Hand-over after the visit to the dealer who equips roof and mast inspection crews.

They want a folding camera drone with six rotors: a hexacopter of the 695 mm class (motor circle), with a three-axis stabilised camera mount. They would take 2,000 a year and sell them under their own name.

The crews keep their own cameras: up to 0.6 kg, body 110 x 59 mm, lens 61 mm across and 38 mm long, 1/4-20 tripod socket. They also keep their flight packs: 14.8 V, 5,800 mAh, 49 x 150 x 40 mm, 610 g, XT90 plug. On one pack they expect 0.12 hours in the hover, at 560 W.

- Take-off mass with the heaviest camera: 4 kg at most, which is their weight class.
- Full thrust at least 1.8 times the weight, for gusts round buildings.
- Packed with propellers and camera on, it goes into a van bay of 1,150 x 650 x 460 mm. One person makes it ready in five minutes with one small tool.
- The camera turns 140° to either side, looks from 20° above level to straight down, and stays level while the aircraft banks 30°. No landing gear in the picture when looking ahead or down.
- The pilot sees the picture live and fires the shutter from the ground.
- Landings on gravel load it to three times its weight.
- Dry weather, up to 40 °C.

Crews swap lenses, so the balance must be adjustable on site.

Cost aim: 1,300 euros ex works, without camera and flight pack. The dealer said plainly that he loses orders above that. Processes and suppliers are ours to choose.

---

**What six rotors have to lift**

Rotors on a 695 mm circle stand 347.5 mm apart. A 13-inch propeller (330 mm) leaves 17 mm between tips, so that is the largest standard size that fits. With a 620 rpm/V motor I count on 15 N a rotor at 20 A for seconds at a time, 90 N in all. At 4 kg the weight is 39 N, so thrust isn't the difficulty; mass and stiffness are.

My load cases are 15 N up at each arm tip, 14 N on the camera's tray (0.6 kg at full thrust, rounded up) and 3 g on the skids.

**Getting it into the van**

Spread, the aircraft measures 1,025 mm across the propellers one way and 932 mm the other. The bay takes 1,025 but not 932. I could fold all six arms, but that adds two pivots for a length that already fits. So two arms are fixed, and the other four swing 58° until they lie nearly parallel with them. Rails and battery then set the depth, 627 mm. On its legs the aircraft is 485 mm tall, too much for the bay, so the legs fold too.

A snap clip holds each arm with about 0.9 N m. At the rotor, 297.5 mm from the pivot, 3 N would open it. For flight, a 5 mm shoulder screw therefore goes up through both hub plates beside the arm's root. It only enters behind a fully spread arm. The legs have the same kind of screw, and one 2.5 mm key fits all six.

**Arms and hub**

The arms are 16 x 14 mm tube, I = 1,331 mm⁴. In carbon at 70 GPa a fixed arm bends 15 x 248.5³ / (3 x 70,000 x 1,331) = 0.8 mm at full thrust. Aluminium is as stiff but weighs 127 g a metre against 73, about 100 g more over arms and struts. Carbon wins on mass, and cut stock tube needs no tooling.

The hub is two 2 mm plates, 22 mm apart. Per millimetre of width their second moment is 2 x 2 x 12² = 576 mm³, if the fittings between them carry the shear; the same material in one 4 mm plate gives 5. 6061-T6 sheet is cheap, routs cleanly and at 69 GPa is no softer than woven carbon plate, but the pair would weigh 245 g against 141. The weight limit decides for carbon, though it costs more. Large windows save further mass. The edges are sanded round and sealed, because leads pass them and bare fibres corrode the metal they touch.

The roots still bend the plates locally. At 69 GPa I estimate 3.3 mm at a folding tip and arm frequencies of 24 to 31 Hz, to be measured on the carbon plates, which can be softer across their fibres.

**Camera ahead, battery behind**

Under the hub the camera would sit on the mass centre, but between the legs, which would cross the picture as it pans. I hang it 190 mm ahead on two 10 x 8 mm carbon rails, and the pack 300 mm behind as counterweight. The skids end 26 mm behind the pan axis. The camera mount weighs about 1.5 kg, so at full thrust the rails see 32 N x 114 mm / 2 / 58 mm³ = 31 MPa.

Each hung plate rides on two rubber-bushed hangers and two slit clamps. Loosen the clamps and it slides, which gives the balance adjustment.

**Holding the picture still**

Geared servos are cheaper, but half a degree of backlash moves the aim 0.4 m at 50 m. I use direct-drive gimbal motors with hollow shafts for the leads. They have little torque, so each axis must pass through the mass centre of what it turns. Slots in the pan bracket, yoke tube, cage and camera tray trim that. Within 1.2 mm, roll carries 1.0 kg x 9.81 x 0.0012 = 0.012 N m, against 0.25 rated; tilt needs less, against 0.15. Pan has 0.25 as well, and a vertical axis barely loads it. A 624 bearing carries the cage's far end and floats, as the tilt motor locates the cage.

A rotor in a 4.1 kg hover gives 6.7 N and needs about 0.3 x 6.7 / 15 = 0.13 N m, against 0.2 rated.

Twelve silicone balls isolate the mount. Nylon pins through the four corner balls catch it if balls let go. Cage frames and yoke arms are G10; the motor, damper, battery and controller plates are phenolic laminate, again for cost.

**What 2,000 a year pays for**

Six motor housings an aircraft make 12,000 a year, so housings, caps, arm roots and leg fittings are moulded in glass-filled nylon, with draft and even walls. The tube clamp is one die-cast half, used eight times on the fixed arms and four times on the yoke: 24,000 a year from one die. Hangers and rail clamps are die-cast too. Posts and the mast's foot and seat are turned, and the canopy is vacuum-formed ASA, which stands sunlight. Motors, speed controllers, propellers, radios and flight controller are bought.

**Leads, assembly, service**

The XT90 plug hangs under one rail, where a hand gets round it. A distribution board between the plates feeds each arm through a 30 A fuse and a pair of leads inside the tube. It stands on 5 mm nylon spacers, because the plates conduct. The XT30 plug, 10.2 x 5.2 mm, passes the 14 mm bore, but not the root's cross bolt, so lead, root and tube are threaded first and bolted afterwards. Gimbal leads run through the pan and roll shafts.

The lower plate is built up first: hangers, leg blocks, posts, board, arms. The upper plate closes it. Housings, controllers and motors follow, then legs, rails, gimbal, battery, canopy and, last, the propellers. A motor comes off on its plate with four screws and three bullet plugs.

**Against the brief**

- Take-off mass: missed. My class estimate is 3.55 kg, but adding up the pieces gives 3.9 kg with a 0.4 kg camera and 4.1 kg with the heaviest; aluminium hub plates would make that 4.2 kg. At least 0.1 kg must still come off the camera mount, plus what the guards add.
- Hover at 560 W for 0.12 h: met only at 3.55 kg (80% of 86 Wh / 560 W = 7.4 minutes). At 4.1 kg power rises to about 695 W and the time falls to 5.9 minutes: missed. At 4.0 kg it would be 6.2 minutes. The motors' 20 A at 15 N point to less power, 6 x 20 x 14.8 x (6.5 / 15)^1.5 = 507 W for the rotors, or about 8 minutes, so the hover must be measured first. If it stays short, is that enough for the dealer?
- Thrust: met by calculation, 90 / 40.2 = 2.2 times the weight; to be confirmed on a stand.
- Bay: met so far, 1,025 x 627 (642 with the pack slid back) x about 405 mm with the camera held level. It needs a cradle, as the folded legs can't carry it. The long rails (see balance) leave 650 - 642 = 8 mm of depth for the pack's shell and the cradle: to be checked.
- One small tool: met, a 2.5 mm key. Five minutes: to be tested.
- Camera angles: met looking ahead, though straight down needs the nose level or lower, and 20° up no more than 10° lower. Panned aside, tilt also takes up the bank, and at 30° falls short: it needs more travel. Pan ±156.9°, tilt 30° up and 90° down, roll ±35°. With the camera more than 12 mm back, or the cage raised, there is no room for 40°, so the gimbal's controller stops at 35° for every camera.
- Legs out of the picture: met ahead (the skids end behind the lens) and, in level flight, straight down: they lie 53° aside, and a 16 mm lens sees 36°. A 30° bank brings their ends to 23°: missed, so they must end further back. Not met when panned to the rear.
- Live picture and shutter: transmitter and infrared trigger fitted; range to be tested. Do the crews' cameras have mini HDMI and infrared, and may they send on 1.3 GHz?
- Camera and pack interfaces: met in size, with 133 x 63 mm for the body, and straps and an XT90 plug for the pack. The lens clears the tray by 0.5 mm if its axis is 31 mm up: to be asked.
- Landing at 3 g: a skid sees 30 N x 124 mm / 58 mm³ = 64 MPa on four feet, 257 on one, which the tube's rating must cover; the joints are to be drop-tested. Stiff legs cushion little: 0.5 m/s within 3 g takes at least 0.5² / (3 x 9.81) = 0.0085 m of springy give, and the skids bend 1 mm. Softer feet or a slower descent must be worked out.
- 40 °C: to be tested. I estimate the gimbal's drivers at 124 °C in still air of 45 °C. Boards are open, for dry weather only. The gimbal's needs a vented cover against burnt fingers at lens changes, fitted for the test.
- Balance on site: met in part. With the heaviest camera the mass centre lies about 16 mm ahead of the hub. Rails 50 mm shorter behind would put it 0.6 x 50 / 4.1 = 7 mm further ahead, so the pack hangs about as far back as the bay allows, and the XT90 plug sits where the pack's lead reaches it. Sliding the camera mount 20 mm and the pack 15 mm back recovers (1.5 x 20 + 0.6 x 15) / 4.1 = 9.5 mm. The front rotors carry the rest, 40 x 6.5 / (4 x 301) = 0.2 N each, until a lighter camera mount brings it. With the mount further back, the video aerial can brush a lead at full roll, so one of them must be moved.
- Cost: not costed. Laminate plates, the shared clamp and stock tube serve it; carbon hub plates, pack shell, board cover and motor stop add to it.

Still open are some play in the folds, to be measured, and arm frequencies close to the flight controller's 30 Hz mount: its gyro filter goes to 20 Hz, but the mount needs other balls too. On its long rails the pack bobs at about 16 Hz by my estimate, which that filter lets through: to be tried in the hover. The flight pack has no guard, and pierced cells burn: it needs a stiff shell, drop-tested. Pulling the battery plug is the only hard stop; a main cut-off could drop the aircraft. That puts an arm under turning propellers, so a signal gate, worked by two switches on the pilot's radio, must stop the motors.

The model that follows doesn't yet have the lighter camera mount, pack shell, board cover, motor stop, shorter skids, longer tilt travel, room for the video aerial and other controller balls; these hold up its release, as do weight, flight time, landing, balance and cost.

design.py (build123d, millimetres) builds the pieces and their assembly, and ends with product, the parts list, where each made piece names the folder of its shop programs. Its other words: bodies: what moves as one, the first standing still; joins: how the copies of a body hold; joints: a tree, each at 0 in the pose drawn; stops: copies that meet at the end of a range; cables: drawn only; order: each copy with the way it comes from, and how far; show: about six seconds of the product at work; bends: pressed aside as the other moves; yearly: how many are made in a year; spec: the ratings, loads, sizes and flows of such a product; drives: what moves each axis; tools: tool points with their payload; balances: it walks, flies, swims or balances. Part 1 of 4:

FILE: design.py
"""Folding 695 mm hexacopter with a three-axis camera gimbal."""

import math

from build123d import *


UP = (Align.CENTER, Align.CENTER, Align.MIN)
DOWN = (Align.CENTER, Align.CENTER, Align.MAX)

# Stock and fasteners
HUB_LAMINATE = "carbon-epoxy"
GLASS_EPOXY = "G10 laminate"
LAMINATE = "phenolic laminate"
PLATE_T, CUTTER_R = 2, 2
TUBE_D, TUBE_WALL, THIN_TUBE_D = 16, 1, 10
TUBE_GRAMS = {TUBE_D: 73, THIN_TUBE_D: 44}  # a metre of stock carbon tube, 16 x 14 and 10 x 8
CLEAR = {2: 2.2, 2.5: 2.7, 3: 3.2, 4: 4.3}  # clearance holes, ISO 273 fine
PITCH = {2.5: 0.45, 3: 0.5, 4: 0.7, 6.35: 1.27}
CAP_HEAD = {2: (3.8, 1.5), 2.5: (4.5, 2), 3: (5.5, 2.5), 4: (7, 3)}  # diameter, key
BUTTON_HEAD = {2.5: (4.7, 1.4, 1.5), 3: (5.7, 1.65, 2)}  # diameter, height, key
LOCK_NUT = {2: (4, 1.6, 2.2), 2.5: (5, 2, 2.75), 3: (5.5, 2.4, 4), 4: (7, 3.2, 5)}  # flats, hexagon height, height
TAP_DEPTH = 9  # full-diameter depth of blind tapped holes
LEAD_IN, CLAMP_GAP, SPACER_D = 0.4, 0.4, 6
PIN_HOLE, LOOSE_M3 = 4.1, 3.4  # for a 4 mm pin or shaft; for an M3 screw in plastics
DOWEL_D, DOWEL_SEAT, DOWEL_HOLE, DOWEL_SHORT, DOWEL_LONG = 2, 1.98, 2.05, 4, 6  # ISO 2338: pressed into a reamed seat, free in the mating hole
LOCK_D, LOCK_HOLE, LOCK_THREAD, LOCK_HEAD = 5, 5.1, 5, (9, 4)  # M4 shoulder screw that locks an arm or a leg
ARM_SHOULDER, LEG_SHOULDER = 25, 20
LOCK_TURNS = math.ceil((ARM_SHOULDER + LOCK_THREAD) / PITCH[4])
INSERT = {2.5: (3.5, 4), 3: (4, 6), 4: (5, 6)}  # heat-set inserts: diameter, length
CORE_DRAFT, SIDE_DRAFT, CAST_DRAFT = 0.6, 1, 2  # bores and slots, moulded sides, die-cast sides

# Hub
ARM_Z, HUB_GAP = 284, 22
HUB_FLOOR, HUB_CEILING = ARM_Z - HUB_GAP / 2, ARM_Z + HUB_GAP / 2
HUB_UNDER, HUB_TOP = HUB_FLOOR - PLATE_T, HUB_CEILING + PLATE_T
HUB_QUARTER = [(106, 17), (90, 25), (90, 54), (74, 60), (62, 80), (28, 100), (17, 94)]
HUB_SIDE_WINDOW = [(33, 29), (77, 29), (77, 50), (62, 55), (46, 45)]
HUB_END_WINDOW = [(15, 34), (19, 62), (19, 85)]
HUB_LOWER_EYE, HUB_UPPER_EYE = 25, 18  # octagonal cable ways
CLAMP_X, CLAMP_T, CLAMP_W, CLAMP_PITCH = (46, 96), 6, 29, 21.2
FIXED_TUBE_FROM, TUBE_TO = 40, 300
HUB_SCREW = (3, 8)  # bought with a locking patch, as one thin plate is too short a grip to keep it tight

# Arm folds
PIVOT_R, FOLD = 50, 58  # any further, and the motor housings would meet
POST_D, ROOT_PLAY = 6, 0.3
ROOT_D, ROOT_EYE_D, ROOT_FORK = 20.4, 16, 14.4
ROOT_BARREL, ROOT_SEAT, ROOT_BOLT, ROOT_END, ROOT_BOSS_W = 12, 16, 26, 36, 21
FIXED_TUBE_L, FOLDING_TUBE_L = TUBE_TO - FIXED_TUBE_FROM, TUBE_TO - PIVOT_R - ROOT_SEAT
CLIP_SPREAD, CLIP_PARKED, CLIP_HEEL = 44.5, 58.5, 6
CLIP_PRELOAD, PLUG_GRIP = 0.5, 0.02  # a clip's bore under its tube; a plug over its sprung socket
CLIP_T, CLIP_JAW, CLIP_MOUTH, CLIP_BOLTS = 26, 1.6, 12.9, (11.5, 21)  # holds an unlocked arm with 0.9 N m, within 1.2% strain
ROOT_PAD, ROOT_PAD_H = 11, 12  # flat on the root that the lock's shoulder bears on
ARM_LOCK = (34, ROOT_PAD + ROOT_PLAY / 2 + LOCK_D / 2)  # from the pivot, on the side to which the arm folds: it only goes in behind a fully spread arm
PRESS_NUT_HOLE, PRESS_NUT_SHANK, PRESS_NUT_BODY = 6.4, (6.48, 1.5), (8.7, 2)  # M4 broaching nut

# Arm tips, measured from the rotor axis at the height of the tube's axis
MOTOR_R = 347.5
TUBE_END = TUBE_TO - MOTOR_R
COLLAR_FROM, COLLAR_TO, COLLAR_D = -75, -53, 23
NECK_D, NECK_TO, CAP_TO = 20, -33, -42
COLLAR_BOLTS = [(x, y) for x in (-70, -58) for y in (-12.5, 12.5)]
EAR_D, EAR_H, COLLAR_EAR, NUT_POCKET = 7, 4, 8.4, 1.5
PIP_X, PIP_D, PIP_H = -64, 3, 1.2  # enters the tube and sets the rotor upright
TRAY_HALF = [(-40, 9), (-12, 26), (12, 26), (38, 10)]
TRAY_H, TRAY_WALL, TRAY_WELL_D, DRAFT = 8, 2, 33, 2  # wall and well
PLATE_BOLTS = [(x, y) for x in (-26, 26) for y in (-9, 9)]
BOSS_D, BOSS_H = 7, 6  # for the inserts
MOTOR_Z = TRAY_H + PLATE_T
ESC_SIZE, ESC_X, ESC_SIGNAL_Z = (62, 26, 9), 4, -6.1
TIE_W, TIE_T, PHASE_D = 2.5, 1, 2.6
BULLET_D, BULLET_L, BULLET_X, BULLET_FAN, BULLET_DROOP = 4.6, 38, -5, 5, 0.1

# Outrunners: bell, height, stator, stack, slots, magnets, shaft, bore, bearing outside and width, seat, tapped holes
GIMBAL_SQUARE = [(x * CLAMP_PITCH / 2, y * CLAMP_PITCH / 2) for x in (-1, 1) for y in (-1, 1)]  # M3 on a 30 circle
GIMBAL_CROSS = [(15, 0), (-15, 0), (0, 15), (0, -15)]
TILT_SQUARE = [(x, y) for x in (-7, 7) for y in (-7, 7)]  # M3 on a 20 circle
LIFT = dict(d=46, h=23, stator=40, stack=8, slots=24, poles=22, shaft=4, bore=0, race=9, width=4, seat=20,
            foot=[(9.5, 0), (-9.5, 0), (0, 12.5), (0, -12.5)], face=[(6, 0), (-6, 0)])  # 19/25 base, 12 mm propeller seat
LARGE = dict(d=60, h=21, stator=52, stack=6, slots=24, poles=22, shaft=15, bore=12, race=21, width=4, seat=40, foot=GIMBAL_CROSS, face=GIMBAL_SQUARE)
SMALL = dict(d=46, h=25, stator=40, stack=8, slots=24, poles=22, shaft=10, bore=7.5, race=15, width=4, seat=30, foot=TILT_SQUARE, face=TILT_SQUARE)
MOTOR_FOOT_T, MOTOR_CAP_T, AIR_GAP, MAGNET_T = 4, 4.5, 0.3, 1.4
VENT_R, VENT_D, VENTS, VENT_GROOVE = 16.5, 5, 12, (6, 2)  # the ring of openings in the tilt motor's end face

# Propellers, 13 x 5.5: radius, chord in plan, blade angle, thickness, height of mid chord
BLADE = [(6, 15, 0, 3.2, 2), (22, 18, 13, 3.2, 3), (40, 29, 23, 3.0, 4.2), (58, 34, 21, 2.8, 4.5), (78, 33, 16, 2.5, 4.5),
         (100, 29, 12.5, 2.2, 4.5), (122, 24.5, 10.5, 1.9, 4.5), (140, 20, 9, 1.6, 4.5), (154, 15.5, 8, 1.4, 4.5), (165, 9, 7.5, 1.2, 4.5)]
BLADE_LAND, BLADE_CAMBER = 0.8, 0.04
PROP_HUB_D, PROP_HUB_T, PROP_CAP_D, PROP_CAP_T = 22, 4, 20, 2
BLADE_POSE = [15, 8, 33, 10, 5, 157]

# Legs, measured from the pivot
LEG_X, LEG_Z, SPLAY, LEG_FOLD = 90, 260, 15, 70  # folded, 85 degrees from upright, the skid lies just under a speed controller
FOOT_D, FOOT_L, FOOT_END = 17, 20, 5
LEG_L = (LEG_Z - FOOT_D / 2) / math.cos(math.radians(SPLAY))
STRUT_FROM, STRUT_L, SKID_L = 18, 230, 290
FORK_W, FORK_GAP, FORK_TOP, FORK_EDGE_R = 30, 14, HUB_UNDER - LEG_Z, 5
FORK_R, FORK_TAIL, FORK_TAIL_R = 13.5, (-24, 2), 10  # the bracket's knuckle round the pivot, and its inner end
TANG_W, TANG_R, NOSE_R, NOSE_ANGLE = FORK_GAP - ROOT_PLAY, 7, 10.5, 55
TANG_POCKET, TANG_BOSS_D, TANG_WEB = [(-12.5, 8.3), (8.5, 3), (7.5, -12.5), (-9.5, -12.5), (-19, -1), (-13, 1.5)], 11.5, 3.2
FORK_STOP_X = NOSE_R * math.cos(math.radians(NOSE_ANGLE + LEG_FOLD))  # the folded stop
FORK_BOLTS = [(x, y * CLAMP_PITCH / 2) for x in (-28, CLAMP_X[1] - LEG_X) for y in (-1, 1)]
FORK_CORE_X, FORK_CORE = -11, (26, 3, 5)  # a hollow in the top of each cheek
FORK_GROOVES, FORK_GROOVE_W = [(-26.5, 0, 4.5), (-18, -4.5, 3), (-9, 4.5, 4.5), (0, -5.5, 4), (8, 0, 4.5)], 5.5  # inside the cheeks: x, top, depth
PIVOT_SEAT, LOCK_SEAT, LOCK_R = 12, FORK_W / 2 - LOCK_HEAD[1], 18  # both heads are sunk; the lock's shoulder is carried in both cheeks
SOCKET_D, SOCKET_SHOULDER_D, SOCKET_FROM, SOCKET_WAIST, SOCKET_TO = 21.5, 25, 14, 32, 47
SOCKET_EAR, SOCKET_EAR_D, SOCKET_EAR_W, SOCKET_SLIT = (-15, -40), 12, 10, (2, 16)
DRAG_RING, DRAG_SEAT = (5, 2), (9.1, 1.3)  # two O-rings, squeezed 23%, hold 0.2 N m against a folded leg's 0.1
TEE_D, TEE_H, TEE_SLEEVE_D, TEE_SLEEVE_L, TEE_BLEND = 19.5, 32, 13.5, 32, 2.5
TEE_FLOOR, TEE_CROSS_Z, TEE_BOSS = LEG_L - STRUT_FROM - STRUT_L, 28, (5, 21)  # the cross bolt's seats: diameter, width over both

# Rails and battery
RAIL_X, RAIL_FROM, RAIL_L, HANGER_H = 30, -252, 595, 11
RAIL_Z = HUB_UNDER - HANGER_H
HANGER_D, HANGER_T, HANGER_BORE, HANGER_FOOT, HANGER_PITCH = 21, 6, 13, 15, 9
BUSH_FLANGE_D, BUSH_FLANGE_T, RUBBER_GRIP = 15, 1.5, 0.4
BUSH_BORE = THIN_TUBE_D - 0.05  # a pair slides with about 30 N
RAIL_CLAMP_BORE, RAIL_CLAMP_JAW, RAIL_CLAMP_BOLT, RAIL_CLAMP_SLIT = THIN_TUBE_D + 0.05, 12.5, 8.5, 1.5
HUB_HANGER_Y, GIMBAL_HANGER_Y, BATTERY_HANGER_Y = 76, 53, 22
SLUNG_Z = RAIL_Z - HANGER_H - PLATE_T  # underside of the plates that hang on the rails
BATTERY_Y, BATTERY_SIZE, BATTERY_TRAY = 300, (49, 150, 40), (80, 140)
PAD_SIZE, STRAP_Y, STRAP_W, STRAP_T = (44, 130, 2), 53, 16, 1

# Keyed plugs: width, height, length of the shrouded half with the pins, grip and nose of the live half, shroud wall, pin and its pitch, corner radius
XT90 = dict(w=21, h=10.5, length=18, grip=10, nose=11, wall=1, pin=4.5, pitch=11, corner=3.5)
XT30 = dict(w=10.2, h=5.2, length=8, grip=8, nose=5, wall=0.6, pin=2, pitch=5, corner=1)
XT30_SIGNAL = {**XT30, "w": 16, "length": 14, "grip": 12}
BATTERY_SOCKET_Y, BATTERY_SOCKET_SKEW, SOCKET_TIE_AT = 34, 12, 3  # where it is tied to the rail, its angle to the rail, and the tie from its mouth

# Canopy: a dome, a peaked spine and a nose at each end
CANOPY_Z, CANOPY_SHEET, CANOPY_EDGE_R, CANOPY_SKIRT = 305, 1.5, 1.5, -12
CANOPY_WALL = 0.7 * CANOPY_SHEET  # the sheet thins as it is formed
CANOPY_DOME = [(101, 21, CANOPY_SKIRT), (51, 85, CANOPY_SKIRT), (78, 21, 25), (42, 74, 30), (28, 26, 40)]
CANOPY_SPINE = [(45, 0, 29), (41.5, 73.5, 29.5), (21, 44, 48), (0, 0, 60)]
CANOPY_NOSE = [(50, 99, CANOPY_SKIRT), (76, 40, CANOPY_SKIRT), (14, 85, 24), (32, 62, 30)]
CANOPY_ARCH = [(72, -2), (48, 4), (24, 6)]  # the raised front edge, from one side
CANOPY_POSTS = [(x, y) for x in (-52, 52) for y in (-23, 23)]
CANOPY_SEAT_Z, CANOPY_SEAT_D = 30, 9  # the screws lie in dimples
CANOPY_POST_L = CANOPY_Z + CANOPY_SEAT_Z - HUB_TOP

# Mast
MAST_AT, MAST_D, MAST_L, MAST_LUG_D = (-85, -75), 4, 144, 26
BRACKET_T, BRACKET_FINGER, BRACKET_KNEE = 3, 10, (-58, -55)  # the knee passes an arm lock's nut
MAST_ALLOY = "aluminium 7075-T6"
MAST_FOOT_D, MAST_FOOT_H, MAST_FOOT_BORE = 20, 42, 16
MAST_SEAT_D, MAST_SEAT_T, MAST_SEAT_H, MAST_SEAT_BORE, GLUE_GAP = 38, 1.5, 14, 10, 0.1
PUCK_D, PUCK_H, PUCK_TAP = 48, 11, 5
PUCK_BOLTS = [(x, y) for x in (-10, 10) for y in (-10, 10)]
MAST_LEAD_TURNS, MAST_LEAD_PITCH = 4, 25

# Avionics
BOARD_T = 1.6
POWER_BOARD, POWER_PITCH, POWER_LIFT = 64, 45, 5
POWER_PAD_R, POWER_PAD_Y = 24, 4.5
POWER_PORTS = {"plus": (5.5, 0), "minus": (-5.5, 0), "gimbal": (0, -27.5), "avionics": (0, 27.5)}
CONTROLLER_DAMPERS = [(x, y) for x in (-22, 22) for y in (-17, 17)]
SOFT_BALL = dict(d=12, gap=7, neck=4, seat=6, flange=6, rim=1.5, wall=0.5)  # the controller rides at about 30 Hz, under the rotors' 67 Hz in hover
CONTROLLER_SIZE, RECEIVER_SIZE, RECEIVER_AT = (32, 46, 16), (18, 30, 9), (60, -3)

# Gimbal mount
MOUNT_Y, PAN_SEAT_Y = -190, 14  # the damper plates' centre, and the pan axis behind it
BALL = dict(d=16, gap=15, neck=8, seat=11, flange=14, rim=2.5, wall=1.5)
CATCH_D, CATCH_DISC, CATCH_SLACK = 2.5, (13, 1), 2  # pins through the corner balls catch the gimbal if balls tear or unbutton
DAMPER_QUARTER = [(70, 32), (69, 50), (50, 51)]
MOUNT_QUARTER = [(50, 14), (79, 24), (79, 60)]
SPRUNG_QUARTER = [(44, 14), (79, 24), (79, 60), (42, 60), (24, 44)]
MOUNT_EYE_D, MOUNT_SLOT = 64, (30, 10, 46)
PAN_LEAD_Y = 23  # hole over the pan motor's leads
PAN_STOP_R = 52  # a spacer ahead of the pan axis meets the bracket's horns
SPRUNG_Z = SLUNG_Z - BALL["gap"] - PLATE_T
PAN_FACE_Z = SPRUNG_Z - LARGE["h"]

# Pan link: y behind the tilt axis, z above it
PAN_Y, PAN_TRIM = 22, 3  # the pan axis passes through the mass centre of all that it turns; slots in the bracket trim this
GIMBAL_Y, TILT_Z, TILT_POSE, ROLL_POSE = MOUNT_Y + PAN_SEAT_Y - PAN_Y, 126, 10, 1
PAN_W, PAN_HUB_T, PAN_HUB_Y, PAN_WAY_D = 30, 8, (-32, 22), 13
PAN_SEAT_Z, PAN_WEB, PAN_CHEEK, PAN_HALF, PAN_DRAFT = PAN_FACE_Z - PAN_HUB_T - TILT_Z, 3, 2.4, 16.3, 0.75
PAN_NOSE_Y, PAN_RIB, PAN_BOW, PAN_BELLY_Z = -6, (35.5, 20), (47, 9), 46  # the cheeks' front edges and the web between them: y, radius
PAN_HORN = [(53, PAN_SEAT_Z, 6), (63, 100.5), (82, 100.5, 30), (112, 82, 24), (112, 58, 20)]  # the cheeks' upper and rear edges: y, z, radius
PAN_WINDOW, PAN_WINDOW_Z = (17, 9), 50  # the leads pass the web here, above the roll axis
ROLL_RISE, ROLL_FACE_Y = 10, 74  # the roll axis climbs to the rear; sizes from here on lie along it
ROLL_SEAT_Y, ROLL_SEAT_T = ROLL_FACE_Y + LARGE["h"], 4
GIMBAL_BOARD, GIMBAL_BOARD_PITCH, GIMBAL_BOARD_Y, BOARD_LUG_D, BOARD_LUG_RISE = 50, 42, 111, 7.6, 2
GIMBAL_LEAD_RISE, SUPPLY_LEAD_RISE = 15, 25  # the leads bend clear of their plugs
GIMBAL_PORTS = {"supply": (-11, 21), "command": (-1, 21), "pan": (10, 21), "tilt": (10, -21), "sensor": (-1, -21), "video": (-11, -21), "roll": (21, 0)}

# Roll link
YOKE_Y = ROLL_FACE_Y - HUB_GAP / 2
YOKE_SHIFT, YOKE_TRIM = -3, 2.5  # puts the mass centre on the roll axis; the tube slides in its clamps to trim this
YOKE_ARM_T, IDLER_ARM_D, TILT_ARM_D, TILT_ARM_WAIST = 3, 46, 27, (15, 24)  # the waist: width, and where it ends
CAGE_LEFT, CAGE_RIGHT, IDLER_GAP = -88, 66, 2
YOKE_LEFT, YOKE_RIGHT = CAGE_LEFT - IDLER_GAP, CAGE_RIGHT + SMALL["h"]
PLUG_D, PLUG_T, PLUG_SPIGOT, PLUG_BORE, PLUG_DOWEL = 28, 4, 14, 10, 7
PLUG_BOLTS = [(x, y) for x in (-7.5, 7.5) for y in (-7.5, 7.5)]
YOKE_WAY_D, TILT_LEAD_Y = 9.5, VENT_R  # cable holes
IDLER_BEARING, IDLER_STUD, IDLER_THREAD = (4, 13, 5), 9, 7  # 624 bearing
IDLER_JOURNAL, IDLER_FLATS = IDLER_BEARING[0] - 0.02, 8  # the bearing floats, as the tilt motor locates the cage; spanner flats
IDLER_SEAT = (IDLER_BEARING[1] - 0.01, IDLER_BEARING[2])  # a light press fit
TILT_UP, TILT_DOWN = 30, 90  # from level
TILT_STOP_R, TILT_STOP_SLOT = 11, 3.2  # a dowel in the idler block runs in an arc of the idler arm, so that the cage can't wind up its leads
TILT_STOP_L, TILT_STOP_PROUD = 10, 4.5
VIDEO_Y, VIDEO_Z = 35, -10
TRANSMITTER_SIZE, CONVERTER_SIZE = (6, 24, 48), (23, 20, 48)
TRANSMITTER_PLUG_SIZE, CONVERTER_SOCKET_SIZE, SUPPLY_PLUG_SIZE = (6, 12, 16), (12, 6, 4), (10, 6, 18)
AERIAL_D, LOBE_R, LOBE_SPAN, LOBE_SLANT, LOBE_TURN, AERIAL_HUB_D = 1, 47, 118, 42, 25, 6
AERIAL_STEM_D, AERIAL_STEM, AERIAL_DROP = 2.2, [(0, 12, 43), (0, 44, 43), (-7, 68, 43)], 22  # semi-rigid coax, from the foot of the transmitter

# Tilt link, measured from the tilt axis
CAGE_BOTTOM, CAGE_TOP, CAGE_GAP, CAGE_RIM, CAGE_POST, CAGE_STEP = -34, 41, 30, 6, (-77, -73), 23
CAGE_CORNER_R, CAGE_HEEL_R, CAGE_STEP_R, IDLER_BLOCK_T = 14, 17, 8, 12
CAGE_TRIM = 2.5  # the frames slide up and down on their end blocks, to balance the camera
TILT_BLOCK_TAPS, IDLER_BLOCK_TAPS, CAMERA_TRAY_TAPS, BLOCK_END = (-16, 23), (-14, 12), (-17, 22), 5
CAMERA_X, CAMERA_Y, CAMERA_H = (-71, 39), (-2, 22), 59
CAMERA_FLOOR = CAGE_BOTTOM + CAGE_RIM
LENS_X, LENS_Z, LENS_D, LENS_L, TRIPOD_Y, TRIPOD_L = 3, CAMERA_FLOOR + 31, 61, 38, 7, 11
TRIPOD_SLOT, TONGUE_W, CAMERA_TRAY = (-6, 24), 18, (-22, 37)  # a camera with a heavy lens slides back onto the tray's tongue
STEADY_AT, STEADY_L = (31, 0), 8  # a thumb screw bears on the camera's base, so that it can't turn on its tripod screw
CAMERA_KNOB, STEADY_KNOB = (13, 3.5, 8, 9), (9, 2.5, 5.5, 5.5)  # collar and knurled crown: diameter and height of each
TRIGGER_AT, TRIGGER_SIZE, VIDEO_PLUG_Z, VIDEO_PLUG_SIZE = (-42, 23), (9, 9, 5), CAMERA_FLOOR + 17, (12, 20, 13)
HDMI_TONGUE, VIDEO_PLUG_Y = (2.4, 10.4, 6), 8  # HDMI type C
TRIGGER_SLEEVE, TRIGGER_SLANT = (7, 28), 30
TILT_WAY_D = 10
SENSOR_SIZE, SENSOR_Z, SENSOR_LIFT = (26, 22), 23, 3
SENSOR_HOLES, SENSOR_PORTS = [(-9, -7), (9, -7)], {"sensor": (-4, 7), "trigger": (7, 7)}


def quartered(points):
    """The points of one quadrant and their mirror images, in order round the centre."""
    half = [*points, *[(-x, y) for x, y in reversed(points)]]
    return [*half, *[(x, -y) for x, y in reversed(half)]]


def square(pitch):
    return quartered([(pitch / 2, pitch / 2)])


def polar(radius, angle, aside=0):
    """The point at a radius and angle, moved aside to the left."""
    c, s = math.cos(math.radians(angle)), math.sin(math.radians(angle))
    return radius * c - aside * s, radius * s + aside * c


def outline(points, radius=0, plane=Plane.XY):
    """A closed polygon with rounded corners."""
    if sum(a[0] * b[1] - b[0] * a[1] for a, b in zip(points, [*points[1:], points[0]])) < 0:
        points = points[::-1]
    with BuildSketch(plane, mode=Mode.PRIVATE) as sketch:
        Polygon(*points, align=None)
        if radius:
            fillet(sketch.vertices(), radius)
    return sketch.sketch


def half_section(points, radius=0):
    """Radius and height of a round piece, to be revolved about z."""
    return outline(points, radius, Plane.XZ)


def holes(points, diameter):
    """Round holes in the current sketch."""
    with Locations(*points):
        Circle(diameter / 2, mode=Mode.SUBTRACT)


def slots(points, diameter, trim, rotation=0):
    """Slots in the current sketch, which let a screw move by the trim either way."""
    with Locations(*points):
        SlotCenterToCenter(2 * trim, diameter, rotation=rotation, mode=Mode.SUBTRACT)


def rod(start, way, diameter, length, mode=Mode.ADD):
    """A cylinder in the current part, from a point along a direction."""
    with Locations(Plane(start, z_dir=way)):
        Cylinder(diameter / 2, length, align=UP, mode=mode)


def bore(start, way, diameter, length):
    rod(start, way, diameter, length, Mode.SUBTRACT)


def lean(angle):
    return math.tan(math.radians(angle))


def cone(start, way, diameter, length, angle, mode=Mode.ADD):
    """A drafted rod in the current part, which widens by the angle along its way."""
    with Locations(Plane(start, z_dir=way)):
        Cone(diameter / 2, diameter / 2 + length * lean(angle), length, align=UP, mode=mode)


def cored(floor, way, diameter, length, angle=CORE_DRAFT):
    """A moulded hole, from its narrow end."""
    cone(floor, way, diameter, length, angle, Mode.SUBTRACT)


def rounded(points, plane):
    """A closed polygon; a third number rounds that corner."""
    with BuildSketch(plane, mode=Mode.PRIVATE) as sketch:
        add(outline([p[:2] for p in points]))
        for x, y, radius in (p for p in points if len(p) == 3):
            fillet(sketch.vertices().sort_by_distance((x, y, 0))[0], radius)
    return sketch.sketch


def lead_in(mouth, way, diameter, size=LEAD_IN):
    with Locations(Plane(mouth, z_dir=way)):
        Cone(diameter / 2 + size, diameter / 2 - size, 2 * size, align=UP, mode=Mode.SUBTRACT)


X, Y, Z = Vector(1, 0, 0), Vector(0, 1, 0), Vector(0, 0, 1)
ARMS = [Pos(0, 0, ARM_Z) * Rot(0, 0, 60 * k) for k in range(6)]
FOLDS = {1: -1, 2: 1, 4: -1, 5: 1}  # the arms that fold, and which way
CLIPS = {k: [ARMS[k] * Pos(PIVOT_R, 0, 0) * Rot(0, 0, turn) * Pos(reach, 0, 0) * Rot(90 + 90 * way, 0, 0) * Rot(0, 0, facing)
             for turn, reach, facing in ((0, CLIP_SPREAD, 0), (way * FOLD, CLIP_PARKED, 180))] for k, way in FOLDS.items()}
CLIP_HOLES = [tuple((clip * Pos(0, y, 0)).position)[:2] for pair in CLIPS.values() for clip in pair for y in CLIP_BOLTS]
PIVOT_HOLES = [polar(PIVOT_R, 60 * k) for k in FOLDS]
BRACKET_PIVOT, BRACKET_BOLTS = polar(PIVOT_R, 60 * 4), [tuple((clip * Pos(0, CLIP_BOLTS[0], 0)).position)[:2] for clip in CLIPS[4]]
INNER_CLAMP_HOLES, OUTER_CLAMP_HOLES = (quartered([(x, CLAMP_PITCH / 2)]) for x in CLAMP_X)
FORK_HOLES = quartered([(LEG_X + FORK_BOLTS[0][0], CLAMP_PITCH / 2)])
ARM_LOCK_HOLES = {k: polar(PIVOT_R + ARM_LOCK[0], 60 * k, turn * ARM_LOCK[1]) for k, turn in FOLDS.items()}
CLAMP_DOWELS = [(side * x, 0) for side in (-1, 1) for x in CLAMP_X]
CAGE_SLOTS = [*[(CAGE_RIGHT - CAGE_RIM / 2, z) for z in TILT_BLOCK_TAPS], *[(CAGE_LEFT + IDLER_BLOCK_T / 2, z) for z in IDLER_BLOCK_TAPS]]
CAGE_HOLES = [(x, CAMERA_FLOOR - CAGE_RIM / 2) for x in CAMERA_TRAY_TAPS]


def hanger_holes(y):
    return quartered([(RAIL_X + side * HANGER_PITCH / 2, y) for side in (-1, 1)])


def edge_taps(width, thickness, stations):
    """M2.5 holes in both long edges of a block."""
    return [((side * width / 2, y, thickness / 2), (-side, 0, 0), 2.5, TAP_DEPTH) for side in (-1, 1) for y in stations]


# Tapped holes of the made pieces: mouth, direction, thread, depth
HANGER_TAPS = [((side * HANGER_PITCH / 2, HANGER_H, HANGER_T / 2), (0, -1, 0), 2.5, 8) for side in (-1, 1)]
TAPS = {
    "Rail hanger": HANGER_TAPS,
    "Rail clamp": [*[(*hole[:3], 6) for hole in HANGER_TAPS], ((-HANGER_FOOT / 2, -RAIL_CLAMP_BOLT, HANGER_T / 2), (1, 0, 0), 3, (HANGER_FOOT - RAIL_CLAMP_SLIT) / 2)],
    "Pivot post": [((0, 0, 0), (0, 0, 1), 3, TAP_DEPTH), ((0, 0, HUB_GAP), (0, 0, -1), 3, TAP_DEPTH)],
    "Canopy post": [((0, 0, 0), (0, 0, 1), 3, TAP_DEPTH), ((0, 0, CANOPY_POST_L), (0, 0, -1), 3, TAP_DEPTH)],
    "Mast foot": [((0, 0, 0), (0, 0, 1), 3, TAP_DEPTH)],
    "Yoke plug": [((x, y, 0), (0, 0, 1), 2.5, PLUG_T) for x, y in PLUG_BOLTS],
    "Tilt block": [*edge_taps(CAGE_GAP, CAGE_RIM, TILT_BLOCK_TAPS), *[((x, SENSOR_Z + y, CAGE_RIM), (0, 0, -1), 2.5, CAGE_RIM) for x, y in SENSOR_HOLES]],
    "Idler block": edge_taps(CAGE_GAP, IDLER_BLOCK_T, IDLER_BLOCK_TAPS),
    "Camera tray": [*edge_taps(CAGE_GAP, CAGE_RIM, CAMERA_TRAY_TAPS), ((-STEADY_AT[1], STEADY_AT[0], CAGE_RIM), (0, 0, -1), 4, CAGE_RIM)],
}


def tap(piece):
    for hole in TAPS[piece]:
        bore(*hole)


# ---------------------------------------------------------------- Hub and arms

def hub_pattern():
    """What both hub plates share."""
    with BuildSketch(mode=Mode.PRIVATE) as sketch:
        add(outline(quartered(HUB_QUARTER), 4))
        for sx, sy in square(2):
            add(outline([(sx * x, sy * y) for x, y in HUB_SIDE_WINDOW], 3), mode=Mode.SUBTRACT)
        for sy in (-1, 1):
            add(outline([(x, sy * y) for x, y in quartered(HUB_END_WINDOW)[:6]], 3), mode=Mode.SUBTRACT)
        holes([*CLIP_HOLES, *PIVOT_HOLES, *INNER_CLAMP_HOLES, *OUTER_CLAMP_HOLES], CLEAR[3])
    return sketch.sketch


def make_lower_hub_plate():
    with BuildPart() as plate:
        with BuildSketch():
            add(hub_pattern())
            add(outline([polar(HUB_LOWER_EYE, 22.5 + 45 * k) for k in range(8)], 3), mode=Mode.SUBTRACT)
            holes([*FORK_HOLES, *square(POWER_PITCH)], CLEAR[3])
            holes(hanger_holes(HUB_HANGER_Y), CLEAR[2.5])
            holes(ARM_LOCK_HOLES.values(), LOCK_HOLE)
            holes(CLAMP_DOWELS, DOWEL_HOLE)
        extrude(amount=PLATE_T)
    return plate.part


def make_upper_hub_plate():
    with BuildPart() as plate:
        with BuildSketch():
            add(hub_pattern())
            add(outline([polar(HUB_UPPER_EYE, 22.5 + 45 * k) for k in range(8)], 3), mode=Mode.SUBTRACT)
            holes(CANOPY_POSTS, CLEAR[3])
            holes(CONTROLLER_DAMPERS, SOFT_BALL["neck"])
            holes(ARM_LOCK_HOLES.values(), PRESS_NUT_HOLE)
        extrude(amount=PLATE_T)
    return plate.part


def tube(diameter, length, *crosses):
    """Tube along z; a cross hole is its height, diameter, depth and the side that it is drilled from."""
    with BuildPart() as part:
        with BuildSketch():
            Circle(diameter / 2)
            Circle(diameter / 2 - TUBE_WALL, mode=Mode.SUBTRACT)
        extrude(amount=length)
        for height, size, depth, side in crosses:
            bore(side * diameter / 2 + Z * height, -side, size, depth)
    return part.part


ROOT_HOLE = (ROOT_BOLT - ROOT_SEAT, CLEAR[2.5], TUBE_D, X)
STRUT_HOLE = (TEE_CROSS_Z - TEE_FLOOR, CLEAR[2], TUBE_D, X)
YOKE_L, YOKE_MIDDLE = YOKE_RIGHT - YOKE_LEFT - 2 * PLUG_T, -YOKE_SHIFT - YOKE_LEFT - PLUG_T
YOKE_HOLES = [(YOKE_MIDDLE, YOKE_WAY_D, TUBE_D / 2, X), *[(z, DOWEL_HOLE, TUBE_D / 2, X) for z in (PLUG_DOWEL, YOKE_L - PLUG_DOWEL)]]
YOKE_KEYWAY = YOKE_MIDDLE - CLAMP_PITCH / 2
FIXED_PIP_HOLE, FOLDING_PIP_HOLE = ((MOTOR_R + PIP_X - start, CLEAR[3], TUBE_D / 2, Y) for start in (FIXED_TUBE_FROM, PIVOT_R + ROOT_SEAT))
FIXED_DOWEL_HOLE = (CLAMP_X[0] - FIXED_TUBE_FROM, DOWEL_HOLE, TUBE_D / 2, -Y)


def make_fixed_arm_tube():
    return tube(TUBE_D, FIXED_TUBE_L, FIXED_PIP_HOLE, FIXED_DOWEL_HOLE)


def make_folding_arm_tube():
    return tube(TUBE_D, FOLDING_TUBE_L, ROOT_HOLE, FOLDING_PIP_HOLE)


def tube_clamp_casting():
    """Half of a split clamp; the tube runs along z."""
    with BuildPart(mode=Mode.PRIVATE) as clamp:
        with BuildSketch(Plane((0, CLAMP_GAP / 2, CLAMP_T / 2), x_dir=X, z_dir=Y)):
            RectangleRounded(CLAMP_W, CLAMP_T + HUB_GAP * lean(CAST_DRAFT), 1.5)
        extrude(amount=(HUB_GAP - CLAMP_GAP) / 2, taper=CAST_DRAFT)
        Hole(TUBE_D / 2)
    return clamp.part


def make_tube_clamp():
    with BuildPart() as clamp:
        add(tube_clamp_casting())
        for side in (-1, 1):
            bore((side * CLAMP_PITCH / 2, 0, CLAMP_T / 2), Y, CLEAR[3], HUB_GAP / 2)
        bore((0, 0, CLAMP_T / 2), Y, DOWEL_SEAT, HUB_GAP / 2)  # its dowel locates the clamp and clocks the tube
    return clamp.part


def post_profile(length):
    r = POST_D / 2
    return [(r - 0.3, 0), (r, 0.3), (r, length - 0.3), (r - 0.3, length)]


def solid_of(profile):
    """Revolves an outside profile in the current part."""
    revolve(half_section([(0, profile[0][1]), *profile, (0, profile[-1][1])]), Axis.Z)


def make_pivot_post():
    with BuildPart() as post:
        solid_of(post_profile(HUB_GAP))
        tap("Pivot post")
    return post.part


def root_room():
    """The arm root's seat for its tube, and the way on for the leads."""
    with BuildPart(mode=Mode.PRIVATE) as room:
        cone((ROOT_BARREL - 1, 0, 0), X, TUBE_D - 2 * TUBE_WALL, ROOT_SEAT - ROOT_BARREL + 1, CORE_DRAFT)
        cone((ROOT_SEAT, 0, 0), X, TUBE_D + GLUE_GAP / 2, ROOT_END - ROOT_SEAT, CORE_DRAFT)
        cone((ROOT_END - 2 * LEAD_IN, 0, 0), X, TUBE_D - LEAD_IN, 2 * LEAD_IN, 45)
    return room.part


def arm_root_moulding():
    """A socket with a fork: the leads pass either side of the pivot post."""
    top, gap, back = (HUB_GAP - ROOT_PLAY) / 2, ROOT_FORK / 2, -ROOT_EYE_D
    half = [(ROOT_SEAT + 3, top), (back, top), (back, gap), (ROOT_BARREL, gap, 1)]
    with BuildPart(mode=Mode.PRIVATE) as root:
        extrude(rounded([*half, *[(x, -z, *r) for x, z, *r in reversed(half)]], Plane.XZ), ROOT_EYE_D / 2, both=True, taper=CORE_DRAFT)
        with BuildSketch():
            SlotCenterPoint((ROOT_END / 2, 0), (0, 0), ROOT_EYE_D)
        extrude(amount=HUB_GAP, both=True, mode=Mode.INTERSECT)
        r, rim = ROOT_D / 2, ROOT_END - 4  # the rim leads the rotor's lift into the upper plate
        revolve(outline([(ROOT_BARREL + 0.5, 0), (ROOT_BARREL + 0.5, gap), (ROOT_SEAT - 1, r), (rim - 1, r), (rim, top), (ROOT_END, top), (ROOT_END, 0)]), Axis.X)
        with BuildSketch(Plane.XZ):
            with Locations((ROOT_END, 0)):
                RectangleRounded(2 * LOCK_D + 1, ROOT_PAD_H, 1)
        extrude(amount=ROOT_PAD, both=True, taper=SIDE_DRAFT)
        split(bisect_by=Plane.YZ.offset(ROOT_END), keep=Keep.BOTTOM)
        for side in (-1, 1):
            cone((ROOT_BOLT, 0, 0), Y * side, EAR_D, ROOT_BOSS_W / 2, -DRAFT)
        add(root_room(), mode=Mode.SUBTRACT)
    return root.part


def make_arm_root():
    with BuildPart() as root:
        add(arm_root_moulding())
        bore((ROOT_BOLT, -ROOT_D, 0), Y, CLEAR[2.5], 2 * ROOT_D)
        Hole((POST_D + ROOT_PLAY) / 2)
        for side in (-1, 1):
            lead_in((0, 0, side * (HUB_GAP - ROOT_PLAY) / 2), Z * -side, POST_D + ROOT_PLAY)
    return root.part


CLIP_R = (TUBE_D - CLIP_PRELOAD) / 2
CLIP_BARB = -math.sqrt(CLIP_R ** 2 - (CLIP_MOUTH / 2) ** 2)
CLIP_MIDDLE = Plane((CLIP_T / 2 - CLIP_HEEL, CLIP_PRELOAD / 2, 0), x_dir=Y, z_dir=X)  # the jaws press the tube against the back


def clip_room(side):
    """One half of the room between a clip's jaws; flared lips lead the tube in."""
    half = [(0, CLIP_MOUTH / 4), (CLIP_BARB, CLIP_MOUTH / 2), (CLIP_BARB - 4, CLIP_MOUTH / 2 + 2.4)]
    with BuildPart(mode=Mode.PRIVATE) as room:
        with BuildSketch(CLIP_MIDDLE):
            Circle(CLIP_R)
            add(outline([*half, *[(y, -z) for y, z in reversed(half)]]))
        extrude(amount=side * CLIP_T / 2)
    return room.part


def make_arm_clip():
    """A thin-walled clip: two jaws open toward -y, and two webbed sleeves space the hub plates."""
    lip = [(CLIP_BARB, CLIP_MOUTH / 2 + CLIP_JAW), (CLIP_BARB - 2, CLIP_MOUTH / 2 + 2.3)]
    with BuildPart() as clip:
        with BuildSketch(CLIP_MIDDLE):
            Circle(CLIP_R + CLIP_JAW)
            with Locations((CLIP_BARB, 0)):
                Rectangle(TUBE_D, 2 * TUBE_D, align=(Align.MAX, Align.CENTER), mode=Mode.SUBTRACT)
            add(outline([*lip, *[(y, -z) for y, z in reversed(lip)]]))
        extrude(amount=CLIP_T / 2, both=True)
        with BuildSketch():
            with Locations((0, sum(CLIP_BOLTS) / 2)):
                Rectangle(CLIP_JAW, CLIP_BOLTS[1] - CLIP_BOLTS[0])
        extrude(amount=HUB_GAP / 2, both=True, taper=CORE_DRAFT)
        for side in (-1, 1):
            add(clip_room(side), mode=Mode.SUBTRACT)
            for y in CLIP_BOLTS:
                cone((0, y, 0), Z * side, LOOSE_M3 + 2 * CLIP_JAW, HUB_GAP / 2, -CORE_DRAFT)
                cored((0, y, 0), Z * side, LOOSE_M3, HUB_GAP / 2)
    return clip.part


TRAY = [*TRAY_HALF, *[(x, -y) for x, y in reversed(TRAY_HALF)]]


def half_collar(neck_to, nut_pocket=0):
    """The outside of a half collar with its neck and bolt ears, drafted from z = 0."""
    with BuildPart(mode=Mode.PRIVATE) as half:
        for diameter, start, end in ((COLLAR_D + 2, COLLAR_FROM, COLLAR_FROM + 2.5), (COLLAR_D, COLLAR_FROM + 1, COLLAR_TO), (NECK_D, COLLAR_TO - 2, neck_to)):
            with BuildPart():
                rod((start, 0, 0), X, diameter, end - start)
                side = outline([(start, 0), (end, 0), (end - lean(DRAFT) * diameter, diameter), (start + lean(DRAFT) * diameter, diameter)], plane=Plane.XZ)
                extrude(side, diameter, both=True, mode=Mode.INTERSECT)
        (x0, _), (x1, y1) = COLLAR_BOLTS[0], COLLAR_BOLTS[-1]
        with BuildSketch():
            with Locations(((x0 + x1) / 2, 0)):
                RectangleRounded(x1 - x0 + COLLAR_EAR, 2 * y1 + COLLAR_EAR, 3)
        extrude(amount=EAR_H + nut_pocket, taper=DRAFT)
        if nut_pocket:  # hexagons keep the nuts from turning
            for x, y in COLLAR_BOLTS:
                for z, play in ((EAR_H, 0.08), (EAR_H + TRAY_H, 0.22)):
                    with BuildSketch(Plane((x, y, z))):
                        RegularPolygon(LOCK_NUT[2.5][0] / 2 + play, 6, major_radius=False)
                loft(mode=Mode.SUBTRACT)
        else:
            with Locations(*[(x, y, EAR_H) for x, y in COLLAR_BOLTS]):  # room for the heads
                Cone(3, 3.3, TRAY_H, align=UP, mode=Mode.SUBTRACT)
    return half.part


def tube_seat(neck_to):
    """The room for the tube, with the shoulder that it stops on and the way for its leads."""
    r = TUBE_D / 2
    with BuildPart(mode=Mode.PRIVATE) as seat:
        revolve(outline([(COLLAR_FROM - 6, 0), (COLLAR_FROM - 1, r + 1), (COLLAR_FROM + 1, r), (TUBE_END, r), (TUBE_END + 1, r - 0.6), (neck_to, r - 0.6), (neck_to + 2, r - 2.5), (neck_to + 3, 0)]), Axis.X)
    return seat.part


def housing_room():
    """The hollow under the motor housing's deck, round its well and bosses."""
    with BuildPart(mode=Mode.PRIVATE) as room:
        with BuildSketch():
            add(outline(TRAY, 4))
            offset(amount=-TRAY_WALL)
        extrude(amount=TRAY_H - TRAY_WALL, taper=DRAFT)
        Cone(TRAY_WELL_D / 2 + TRAY_WALL, TRAY_WELL_D / 2 + TRAY_WALL + 0.3, TRAY_H, align=UP, mode=Mode.SUBTRACT)
        fillet(room.edges().group_by(Axis.Z)[-1], 0.8)
        with Locations(*[(x, y, TRAY_H - BOSS_H) for x, y in PLATE_BOLTS]):
            Cone(BOSS_D / 2, BOSS_D / 2 + 0.2, BOSS_H, align=UP, mode=Mode.SUBTRACT)
        add(tube_seat(NECK_TO - 5))
        bore((PIP_X, 0, TUBE_D / 2 - PIP_H), Z, PIP_D, TRAY_H)
    return room.part


def make_motor_housing():
    with BuildPart() as housing:
        extrude(outline(TRAY, 4), TRAY_H, taper=DRAFT)
        add(half_collar(NECK_TO))
        add(housing_room(), mode=Mode.SUBTRACT)
        with Locations((0, 0, TRAY_WALL)):  # well for the motor's screws
            Cone(TRAY_WELL_D / 2, TRAY_WELL_D / 2 + 0.3, TRAY_H, align=UP, mode=Mode.SUBTRACT)
        with GridLocations(0, ESC_SIZE[1] + 2 * TIE_T, 1, 2):  # slots for the cable tie
            Box(TIE_W + 1.5, 2 * TIE_T, 2 * TRAY_WALL, mode=Mode.SUBTRACT)
        with Locations(*COLLAR_BOLTS, *PLATE_BOLTS):
            Cylinder(CLEAR[2.5] / 2, 2 * TRAY_H, mode=Mode.SUBTRACT)
        for x, y in PLATE_BOLTS:
            bore((x, y, TRAY_H), -Z, INSERT[2.5][0], INSERT[2.5][1] + 0.5)
    return housing.part


def make_housing_cap():
    with BuildPart() as cap:
        add(half_collar(CAP_TO, NUT_POCKET))
        add(tube_seat(NECK_TO), mode=Mode.SUBTRACT)
        with Locations(*COLLAR_BOLTS):
            Cylinder(CLEAR[2.5] / 2, 2 * TRAY_H, mode=Mode.SUBTRACT)
        split(bisect_by=Plane.XY.offset(CLAMP_GAP))
    return cap.part


def make_motor_plate():
    half = [(NECK_TO + 1, 13), *[(x, y - 0.3) for x, y in TRAY_HALF[1:]]]
    with BuildPart() as plate:
        with BuildSketch():
            add(outline([*half, *[(x, -y) for x, y in reversed(half)]], 4))
            holes([(0, 0)], 10)
            holes(LIFT["foot"], CLEAR[3])
            holes(PLATE_BOLTS, CLEAR[2.5])
        extrude(amount=PLATE_T)
    return plate.part


def blade_point(row, hand, share, side):
    """A point at a share of the chord behind the leading edge: on the back (1), the camber line (0) or the face (-1)."""
    radius, chord, angle, thickness, height = row
    y = chord * (0.5 - share)
    camber = 4 * BLADE_CAMBER * chord * share * (1 - share) * bool(angle)
    swell = side and 3.05 * share ** 0.67 * (1 - share)
    return radius, hand * y, height + y * math.tan(math.radians(angle)) + camber + side * (BLADE_LAND + (thickness - BLADE_LAND) * swell) / 2


def blade_section(row, hand):
    shares = [0, 0.06, 0.18, 0.38, 0.6, 0.8, 1]
    back, face = ([blade_point(row, hand, share, side) for share in shares] for side in (1, -1))
    with BuildLine(mode=Mode.PRIVATE) as section:
        Spline(*back)
        Line(back[-1], face[-1])
        Spline(*face[::-1])
        Line(face[0], back[0])
    return Face(section.wire())


def propeller(hand):
    """Hand 1 turns anticlockwise, seen from above."""
    with BuildPart() as prop:
        blade = loft([blade_section(row, hand) for row in BLADE], mode=Mode.PRIVATE)
        Cylinder(PROP_HUB_D / 2, PROP_HUB_T, align=UP, rotation=(0, 0, 90))
        with PolarLocations(0, 2):
            add(blade)
        Hole(PIN_HOLE / 2)
        with Locations(*LIFT["face"]):
            Hole(CLEAR[3] / 2)
    return prop.part


def make_propeller_ccw():
    return propeller(1)


def make_propeller_cw():
    return propeller(-1)


def make_propeller_cap():
    with BuildPart() as cap:
        with BuildSketch():
            Circle(PROP_CAP_D / 2)
            holes([(0, 0)], PIN_HOLE)
            holes(LIFT["face"], CLEAR[3])
        extrude(amount=PROP_CAP_T)
    return cap.part

# ---------------------------------------------------------------- Legs

def fork_room():
    """The gap between the leg block's cheeks, under and beside its bridge; grooves keep the cheeks' walls even."""
    far = 2 * FORK_W
    half = [(FORK_GAP / 2, FORK_TOP), (FORK_GAP / 2 + far * lean(CORE_DRAFT), FORK_TOP - far)]
    with BuildPart(mode=Mode.PRIVATE) as room:
        extrude(outline([*half, *[(-y, z) for y, z in reversed(half)]], plane=Plane.YZ), far, both=True)
        bridge = outline([(FORK_STOP_X, TANG_R), (FORK_STOP_X + far * lean(CORE_DRAFT), TANG_R + far), (-far, far), (-far, TANG_R)], plane=Plane.XZ)
        extrude(bridge, far, both=True, mode=Mode.SUBTRACT)
        for x, top, depth in FORK_GROOVES:
            with BuildSketch(Plane((x, 0, top), x_dir=X, z_dir=-Z)):
                RectangleRounded(FORK_GROOVE_W, FORK_GAP + 2 * depth, 1)
            extrude(amount=far - FORK_TOP + top, taper=-CORE_DRAFT)
    return room.part


def fork_cores():
    """The hollows in the leg block's top: seats of four inserts, and a pocket between each pair."""
    with BuildPart(mode=Mode.PRIVATE) as cores:
        for x, y in FORK_BOLTS:
            rod((x, y, FORK_TOP), -Z, *INSERT[3])
            rod((x, y, FORK_TOP), -Z, LOOSE_M3, TAP_DEPTH + 0.6)
        with BuildSketch(Plane((FORK_CORE_X, 0, FORK_TOP), x_dir=X, z_dir=-Z)):
            with GridLocations(0, (FORK_W + FORK_GAP) / 2, 1, 2):
                SlotOverall(*FORK_CORE[:2])
        extrude(amount=FORK_CORE[2], taper=SIDE_DRAFT)
    return cores.part


def make_leg_block():
    """A rounded fork; the bridge between its cheeks stops the leg at both ends of its swing."""
    tail = Vector(FORK_TAIL)
    belly = math.degrees(math.atan2(tail.Y, tail.X) + math.acos((FORK_R - FORK_TAIL_R) / tail.length))
    with BuildPart() as block:
        with BuildSketch(Plane.XZ):
            with BuildLine():
                knuckle = CenterArc((0, 0), FORK_R, belly, 360 - belly)
                heel = CenterArc(tail, FORK_TAIL_R, 180, belly - 180)
                Line(heel @ 1, knuckle @ 0)
                Polyline(knuckle @ 1, (FORK_R, FORK_W), (tail.X - FORK_TAIL_R, FORK_W), heel @ 0)
            make_face()
        extrude(amount=FORK_W / 2, both=True, taper=SIDE_DRAFT)
        fillet(block.faces().filter_by(Axis.Y).edges().filter_by_position(Axis.Z, -FORK_W, FORK_W - 1), FORK_EDGE_R)
        split(bisect_by=Plane.XY.offset(FORK_TOP), keep=Keep.BOTTOM)
        add(fork_room(), mode=Mode.SUBTRACT)
        add(fork_cores(), mode=Mode.SUBTRACT)
        bore((0, -FORK_W, 0), Y, PIN_HOLE, 2 * FORK_W)
        cored((0, -PIVOT_SEAT, 0), -Y, CAP_HEAD[4][0] + 0.6, FORK_W, DRAFT)
        for y, play in ((PIVOT_SEAT, 0.08), (FORK_W / 2 + 1, 0.2)):  # the hexagon keeps the nut from turning
            with BuildSketch(Plane((0, y, 0), x_dir=Z, z_dir=Y)):
                RegularPolygon(LOCK_NUT[4][0] / 2 + play, 6, major_radius=False)
        loft(mode=Mode.SUBTRACT)
        cored((-LOCK_R, LOCK_SEAT, 0), Y, LOCK_HEAD[0] + 0.6, FORK_W, DRAFT)
        bore((-LOCK_R, LOCK_SEAT, 0), -Y, LOCK_HOLE, LEG_SHOULDER)
        bore((-LOCK_R, -FORK_W / 2, 0), Y, *INSERT[4])
    return block.part


def socket_room():
    """The leg socket's seat for the strut, parallel so that it grips, with the slit."""
    with BuildPart(mode=Mode.PRIVATE) as room:
        rod((0, 0, -SOCKET_TO), Z, TUBE_D, SOCKET_TO - STRUT_FROM)
        cone((0, 0, -SOCKET_TO), Z, TUBE_D + 2 * LEAD_IN, 2 * LEAD_IN, -45)
        with BuildSketch(Plane.XY.offset(-SOCKET_TO)):
            Rectangle(SOCKET_SHOULDER_D, SOCKET_SLIT[0], align=(Align.MAX, Align.CENTER))
        extrude(amount=SOCKET_SLIT[1], taper=CORE_DRAFT)
    return room.part


def make_leg_socket():
    """The strut leaves along -z. The tang is pocketed from both sides, round its two bosses."""
    lock_at, r, shoulder = polar(LOCK_R, 180 - SPLAY), SOCKET_D / 2, SOCKET_SHOULDER_D / 2
    with BuildPart() as socket:
        with BuildSketch(Plane.XZ):
            with BuildLine():
                nose = CenterArc((0, 0), NOSE_R, 0, NOSE_ANGLE - SPLAY)
                lug = CenterArc(lock_at, TANG_R, 90 - SPLAY, 140)
                Polyline(nose @ 1, polar(TANG_R / math.sin(math.radians(NOSE_ANGLE)), NOSE_ANGLE - SPLAY), lug @ 0)
                Polyline(lug @ 1, (1 - NOSE_R, -SOCKET_FROM - 2), (NOSE_R - 1, -SOCKET_FROM - 2), nose @ 0)
            make_face()
        extrude(amount=TANG_W / 2, both=True, taper=SIDE_DRAFT)
        with BuildPart(mode=Mode.SUBTRACT):
            with BuildSketch(Plane.XZ.offset(-TANG_W / 2)) as pocket:
                add(outline(TANG_POCKET))
                holes([(0, 0)], TANG_BOSS_D)
                fillet(pocket.vertices().filter_by(lambda v: abs(v.Y) > 0.1), 1)
            extrude(amount=(TANG_W - TANG_WEB) / 2, taper=SIDE_DRAFT)
            mirror(about=Plane.XZ)
        revolve(rounded([(0, -SOCKET_TO), (r, -SOCKET_TO, 1), (r, -SOCKET_WAIST, 20), (shoulder, -SOCKET_FROM - 1, 2), (0, 1 - SOCKET_FROM)], Plane.XZ), Axis.Z)
        with BuildSketch(Plane.XZ):
            SlotCenterPoint((-r, SOCKET_EAR[1]), SOCKET_EAR, SOCKET_EAR_D)
        extrude(amount=SOCKET_EAR_W / 2, both=True, taper=DRAFT)
        add(socket_room(), mode=Mode.SUBTRACT)
        for side in (-1, 1):
            bore((0, side * TANG_W / 2, 0), Y * -side, *DRAG_SEAT)
        for (x, z), diameter in (((0, 0), PIN_HOLE), (lock_at, LOCK_HOLE), (SOCKET_EAR, LOOSE_M3)):
            bore((x, -SOCKET_D, z), Y, diameter, 2 * SOCKET_D)
    return socket.part


def make_leg_strut():
    return tube(TUBE_D, STRUT_L, STRUT_HOLE)


def tee_rooms():
    """The tee's seat for the strut, and the two halves of its seat for the skid."""
    with BuildPart(mode=Mode.PRIVATE) as strut:
        cone((0, 0, TEE_FLOOR), Z, TUBE_D + GLUE_GAP / 2, TEE_H - TEE_FLOOR, CORE_DRAFT)
        cone((0, 0, TEE_FLOOR), -Z, TUBE_D - 2 * TUBE_WALL, TEE_FLOOR - TEE_SLEEVE_D / 2, -15)
    with BuildPart(mode=Mode.PRIVATE) as skid:
        cone((0, 0, 0), Y, THIN_TUBE_D + GLUE_GAP / 2, TEE_SLEEVE_L / 2, CORE_DRAFT)
    return strut.part, skid.part, skid.part.mirror(Plane.XZ)


def make_skid_tee():
    """The skid runs along y, the strut up z."""
    r, sleeve = TEE_D / 2, TEE_SLEEVE_D / 2
    with BuildPart() as tee:
        revolve(rounded([(0, -3), (sleeve - 1.5, -3), (r, TEE_FLOOR, 30), (r, TEE_H), (0, TEE_H)], Plane.YZ), Axis.Z)
        with Locations(Plane((0, 0, 0), x_dir=-Z, z_dir=Y)):
            Cylinder(sleeve, TEE_SLEEVE_L)
        fillet(tee.edges().filter_by(GeomType.BSPLINE), TEE_BLEND)
        for side in (-1, 1):
            cone((side * TEE_BOSS[1] / 2, 0, TEE_CROSS_Z), X * -side, TEE_BOSS[0], 2, 20)
        for room in tee_rooms():
            add(room, mode=Mode.SUBTRACT)
        bore((-TEE_D, 0, TEE_CROSS_Z), X, CLEAR[2], 2 * TEE_D)
    return tee.part


def make_skid():
    return tube(THIN_TUBE_D, SKID_L)


def make_foot():
    """Open toward +z."""
    with BuildPart() as foot:
        Cylinder(FOOT_D / 2, FOOT_L, align=UP)
        fillet(foot.edges().sort_by(Axis.Z)[0], 7)
        fillet(foot.edges().sort_by(Axis.Z)[-1], 3)
        bore((0, 0, FOOT_END), Z, THIN_TUBE_D - RUBBER_GRIP, FOOT_L)
        lead_in((0, 0, FOOT_L), -Z, THIN_TUBE_D - RUBBER_GRIP)
    return foot.part


# ---------------------------------------------------------------- Rails, canopy and mast

def make_rail():
    return tube(THIN_TUBE_D, RAIL_L)


def rail_hanger_casting():
    """The rail runs along z; the foot faces +y, and is flat."""
    with BuildPart(mode=Mode.PRIVATE) as hanger:
        with BuildSketch(Plane.XY.offset(HANGER_T / 2)) as sketch:
            Circle(HANGER_D / 2)
            Rectangle(HANGER_FOOT, HANGER_H + 1, align=(Align.CENTER, Align.MIN))
            fillet(sketch.vertices().filter_by_position(Axis.Y, 1, HANGER_H - 1), 3.5)
        extrude(amount=HANGER_T / 2, both=True, taper=CAST_DRAFT)
        split(bisect_by=Plane.XZ.offset(-HANGER_H))
        for side in (-1, 1):
            cored((0, 0, HANGER_T / 2), Z * side, HANGER_BORE, HANGER_T, CAST_DRAFT)
    return hanger.part


def make_rail_hanger():
    with BuildPart() as hanger:
        add(rail_hanger_casting())
        tap("Rail hanger")
    return hanger.part


def rail_clamp_casting():
    """Its bore is cored undersize, for the reamer."""
    middle = Plane.XY.offset(HANGER_T / 2)
    with BuildPart(mode=Mode.PRIVATE) as clamp:
        with BuildSketch(middle):
            RectangleRounded(HANGER_FOOT, 2 * RAIL_CLAMP_JAW, 1)
        extrude(amount=HANGER_T / 2, both=True, taper=CAST_DRAFT)
        split(bisect_by=Plane.XZ.offset(-HANGER_H))
        for side in (-1, 1):
            cored(middle.origin, Z * side, RAIL_CLAMP_BORE - 1, HANGER_T, 2 * CAST_DRAFT)
        with BuildSketch(middle):
            Rectangle(RAIL_CLAMP_SLIT, 2 * RAIL_CLAMP_JAW, align=(Align.CENTER, Align.MAX))
        extrude(amount=HANGER_T, both=True, taper=-2 * CAST_DRAFT, mode=Mode.SUBTRACT)
    return clamp.part


def make_rail_clamp():
    """A slit hanger that one screw draws shut on the rail"""
    with BuildPart() as clamp:
        add(rail_clamp_casting())
        Hole(RAIL_CLAMP_BORE / 2)
        bore((0, -RAIL_CLAMP_BOLT, HANGER_T / 2), X, CLEAR[3], HANGER_FOOT)
        tap("Rail clamp")
    return clamp.part


def make_rail_bush():
    inner, seat, lip, t = BUSH_BORE / 2, HANGER_BORE / 2, BUSH_FLANGE_D / 2, BUSH_FLANGE_T
    end = [(inner, 0), (inner + LEAD_IN, -t), (seat, -t), (lip, -0.5), (lip, 0), (seat, 0)]
    with BuildPart() as bush:
        revolve(half_section([*end, *[(r, HANGER_T - z) for r, z in reversed(end)]]), Axis.Z)
    return bush.part


def make_battery_tray():
    with BuildPart() as tray:
        with BuildSketch():
            RectangleRounded(*BATTERY_TRAY, 8)
            with GridLocations(0, 42, 1, 3):
                RectangleRounded(28, 30, 5, mode=Mode.SUBTRACT)
            with Locations(*quartered([(BATTERY_SIZE[0] / 2 + 2, STRAP_Y)])):
                SlotCenterToCenter(STRAP_W, 4, rotation=90, mode=Mode.SUBTRACT)
            holes(hanger_holes(BATTERY_HANGER_Y), CLEAR[2.5])
        extrude(amount=PLATE_T)
    return tray.part


def make_battery_pad():
    with BuildPart() as pad:
        with BuildSketch():
            RectangleRounded(*PAD_SIZE[:2], 4)
        extrude(amount=PAD_SIZE[2])
    return pad.part


def canopy_form(skin=0):
    """The creased shell's inside, or with a skin its outside; it runs on below the rim."""
    with BuildPart(mode=Mode.PRIVATE) as form:
        for corners in (CANOPY_DOME, CANOPY_SPINE, CANOPY_NOSE):
            with BuildPart():
                ConvexPolyhedron(sorted({(sx * x, sy * y, z) for x, y, z in corners for sx, sy in square(2)}))
                offset(amount=CANOPY_EDGE_R + skin)
                split(bisect_by=Plane.XY.offset(CANOPY_SKIRT + 3))
        for x, y in CANOPY_POSTS:
            cored((x, y, CANOPY_SEAT_Z + skin), Z, CANOPY_SEAT_D - 2 * skin * lean(25), 8, 40)
    return form.part


def canopy_arch():
    """What is trimmed from the front edge, seen from ahead."""
    half = [(CANOPY_ARCH[0][0], CANOPY_SKIRT), *CANOPY_ARCH]
    return [*half, *[(-x, z) for x, z in reversed(half)]]


def make_canopy():
    with BuildPart() as canopy:
        add(canopy_form(CANOPY_WALL))
        add(canopy_form(), mode=Mode.SUBTRACT)
        split(bisect_by=Plane.XY)
        extrude(outline(canopy_arch(), plane=Plane.XZ), MOTOR_R, mode=Mode.SUBTRACT)
        with Locations(*CANOPY_POSTS):
            Hole(LOOSE_M3 / 2)
    return canopy.part


def make_canopy_post():
    with BuildPart() as post:
        solid_of(post_profile(CANOPY_POST_L))
        tap("Canopy post")
    return post.part


MAST_FOOT = [(MAST_FOOT_D / 2, 0), (MAST_FOOT_D / 2, 2.5), (6.5, 4), (6.5, 25), (3.5, MAST_FOOT_H)]
MAST_SEAT = [(MAST_SEAT_D / 2, 0), (MAST_SEAT_D / 2, MAST_SEAT_T), (9, MAST_SEAT_T), (5, 3), (3.5, MAST_SEAT_H)]
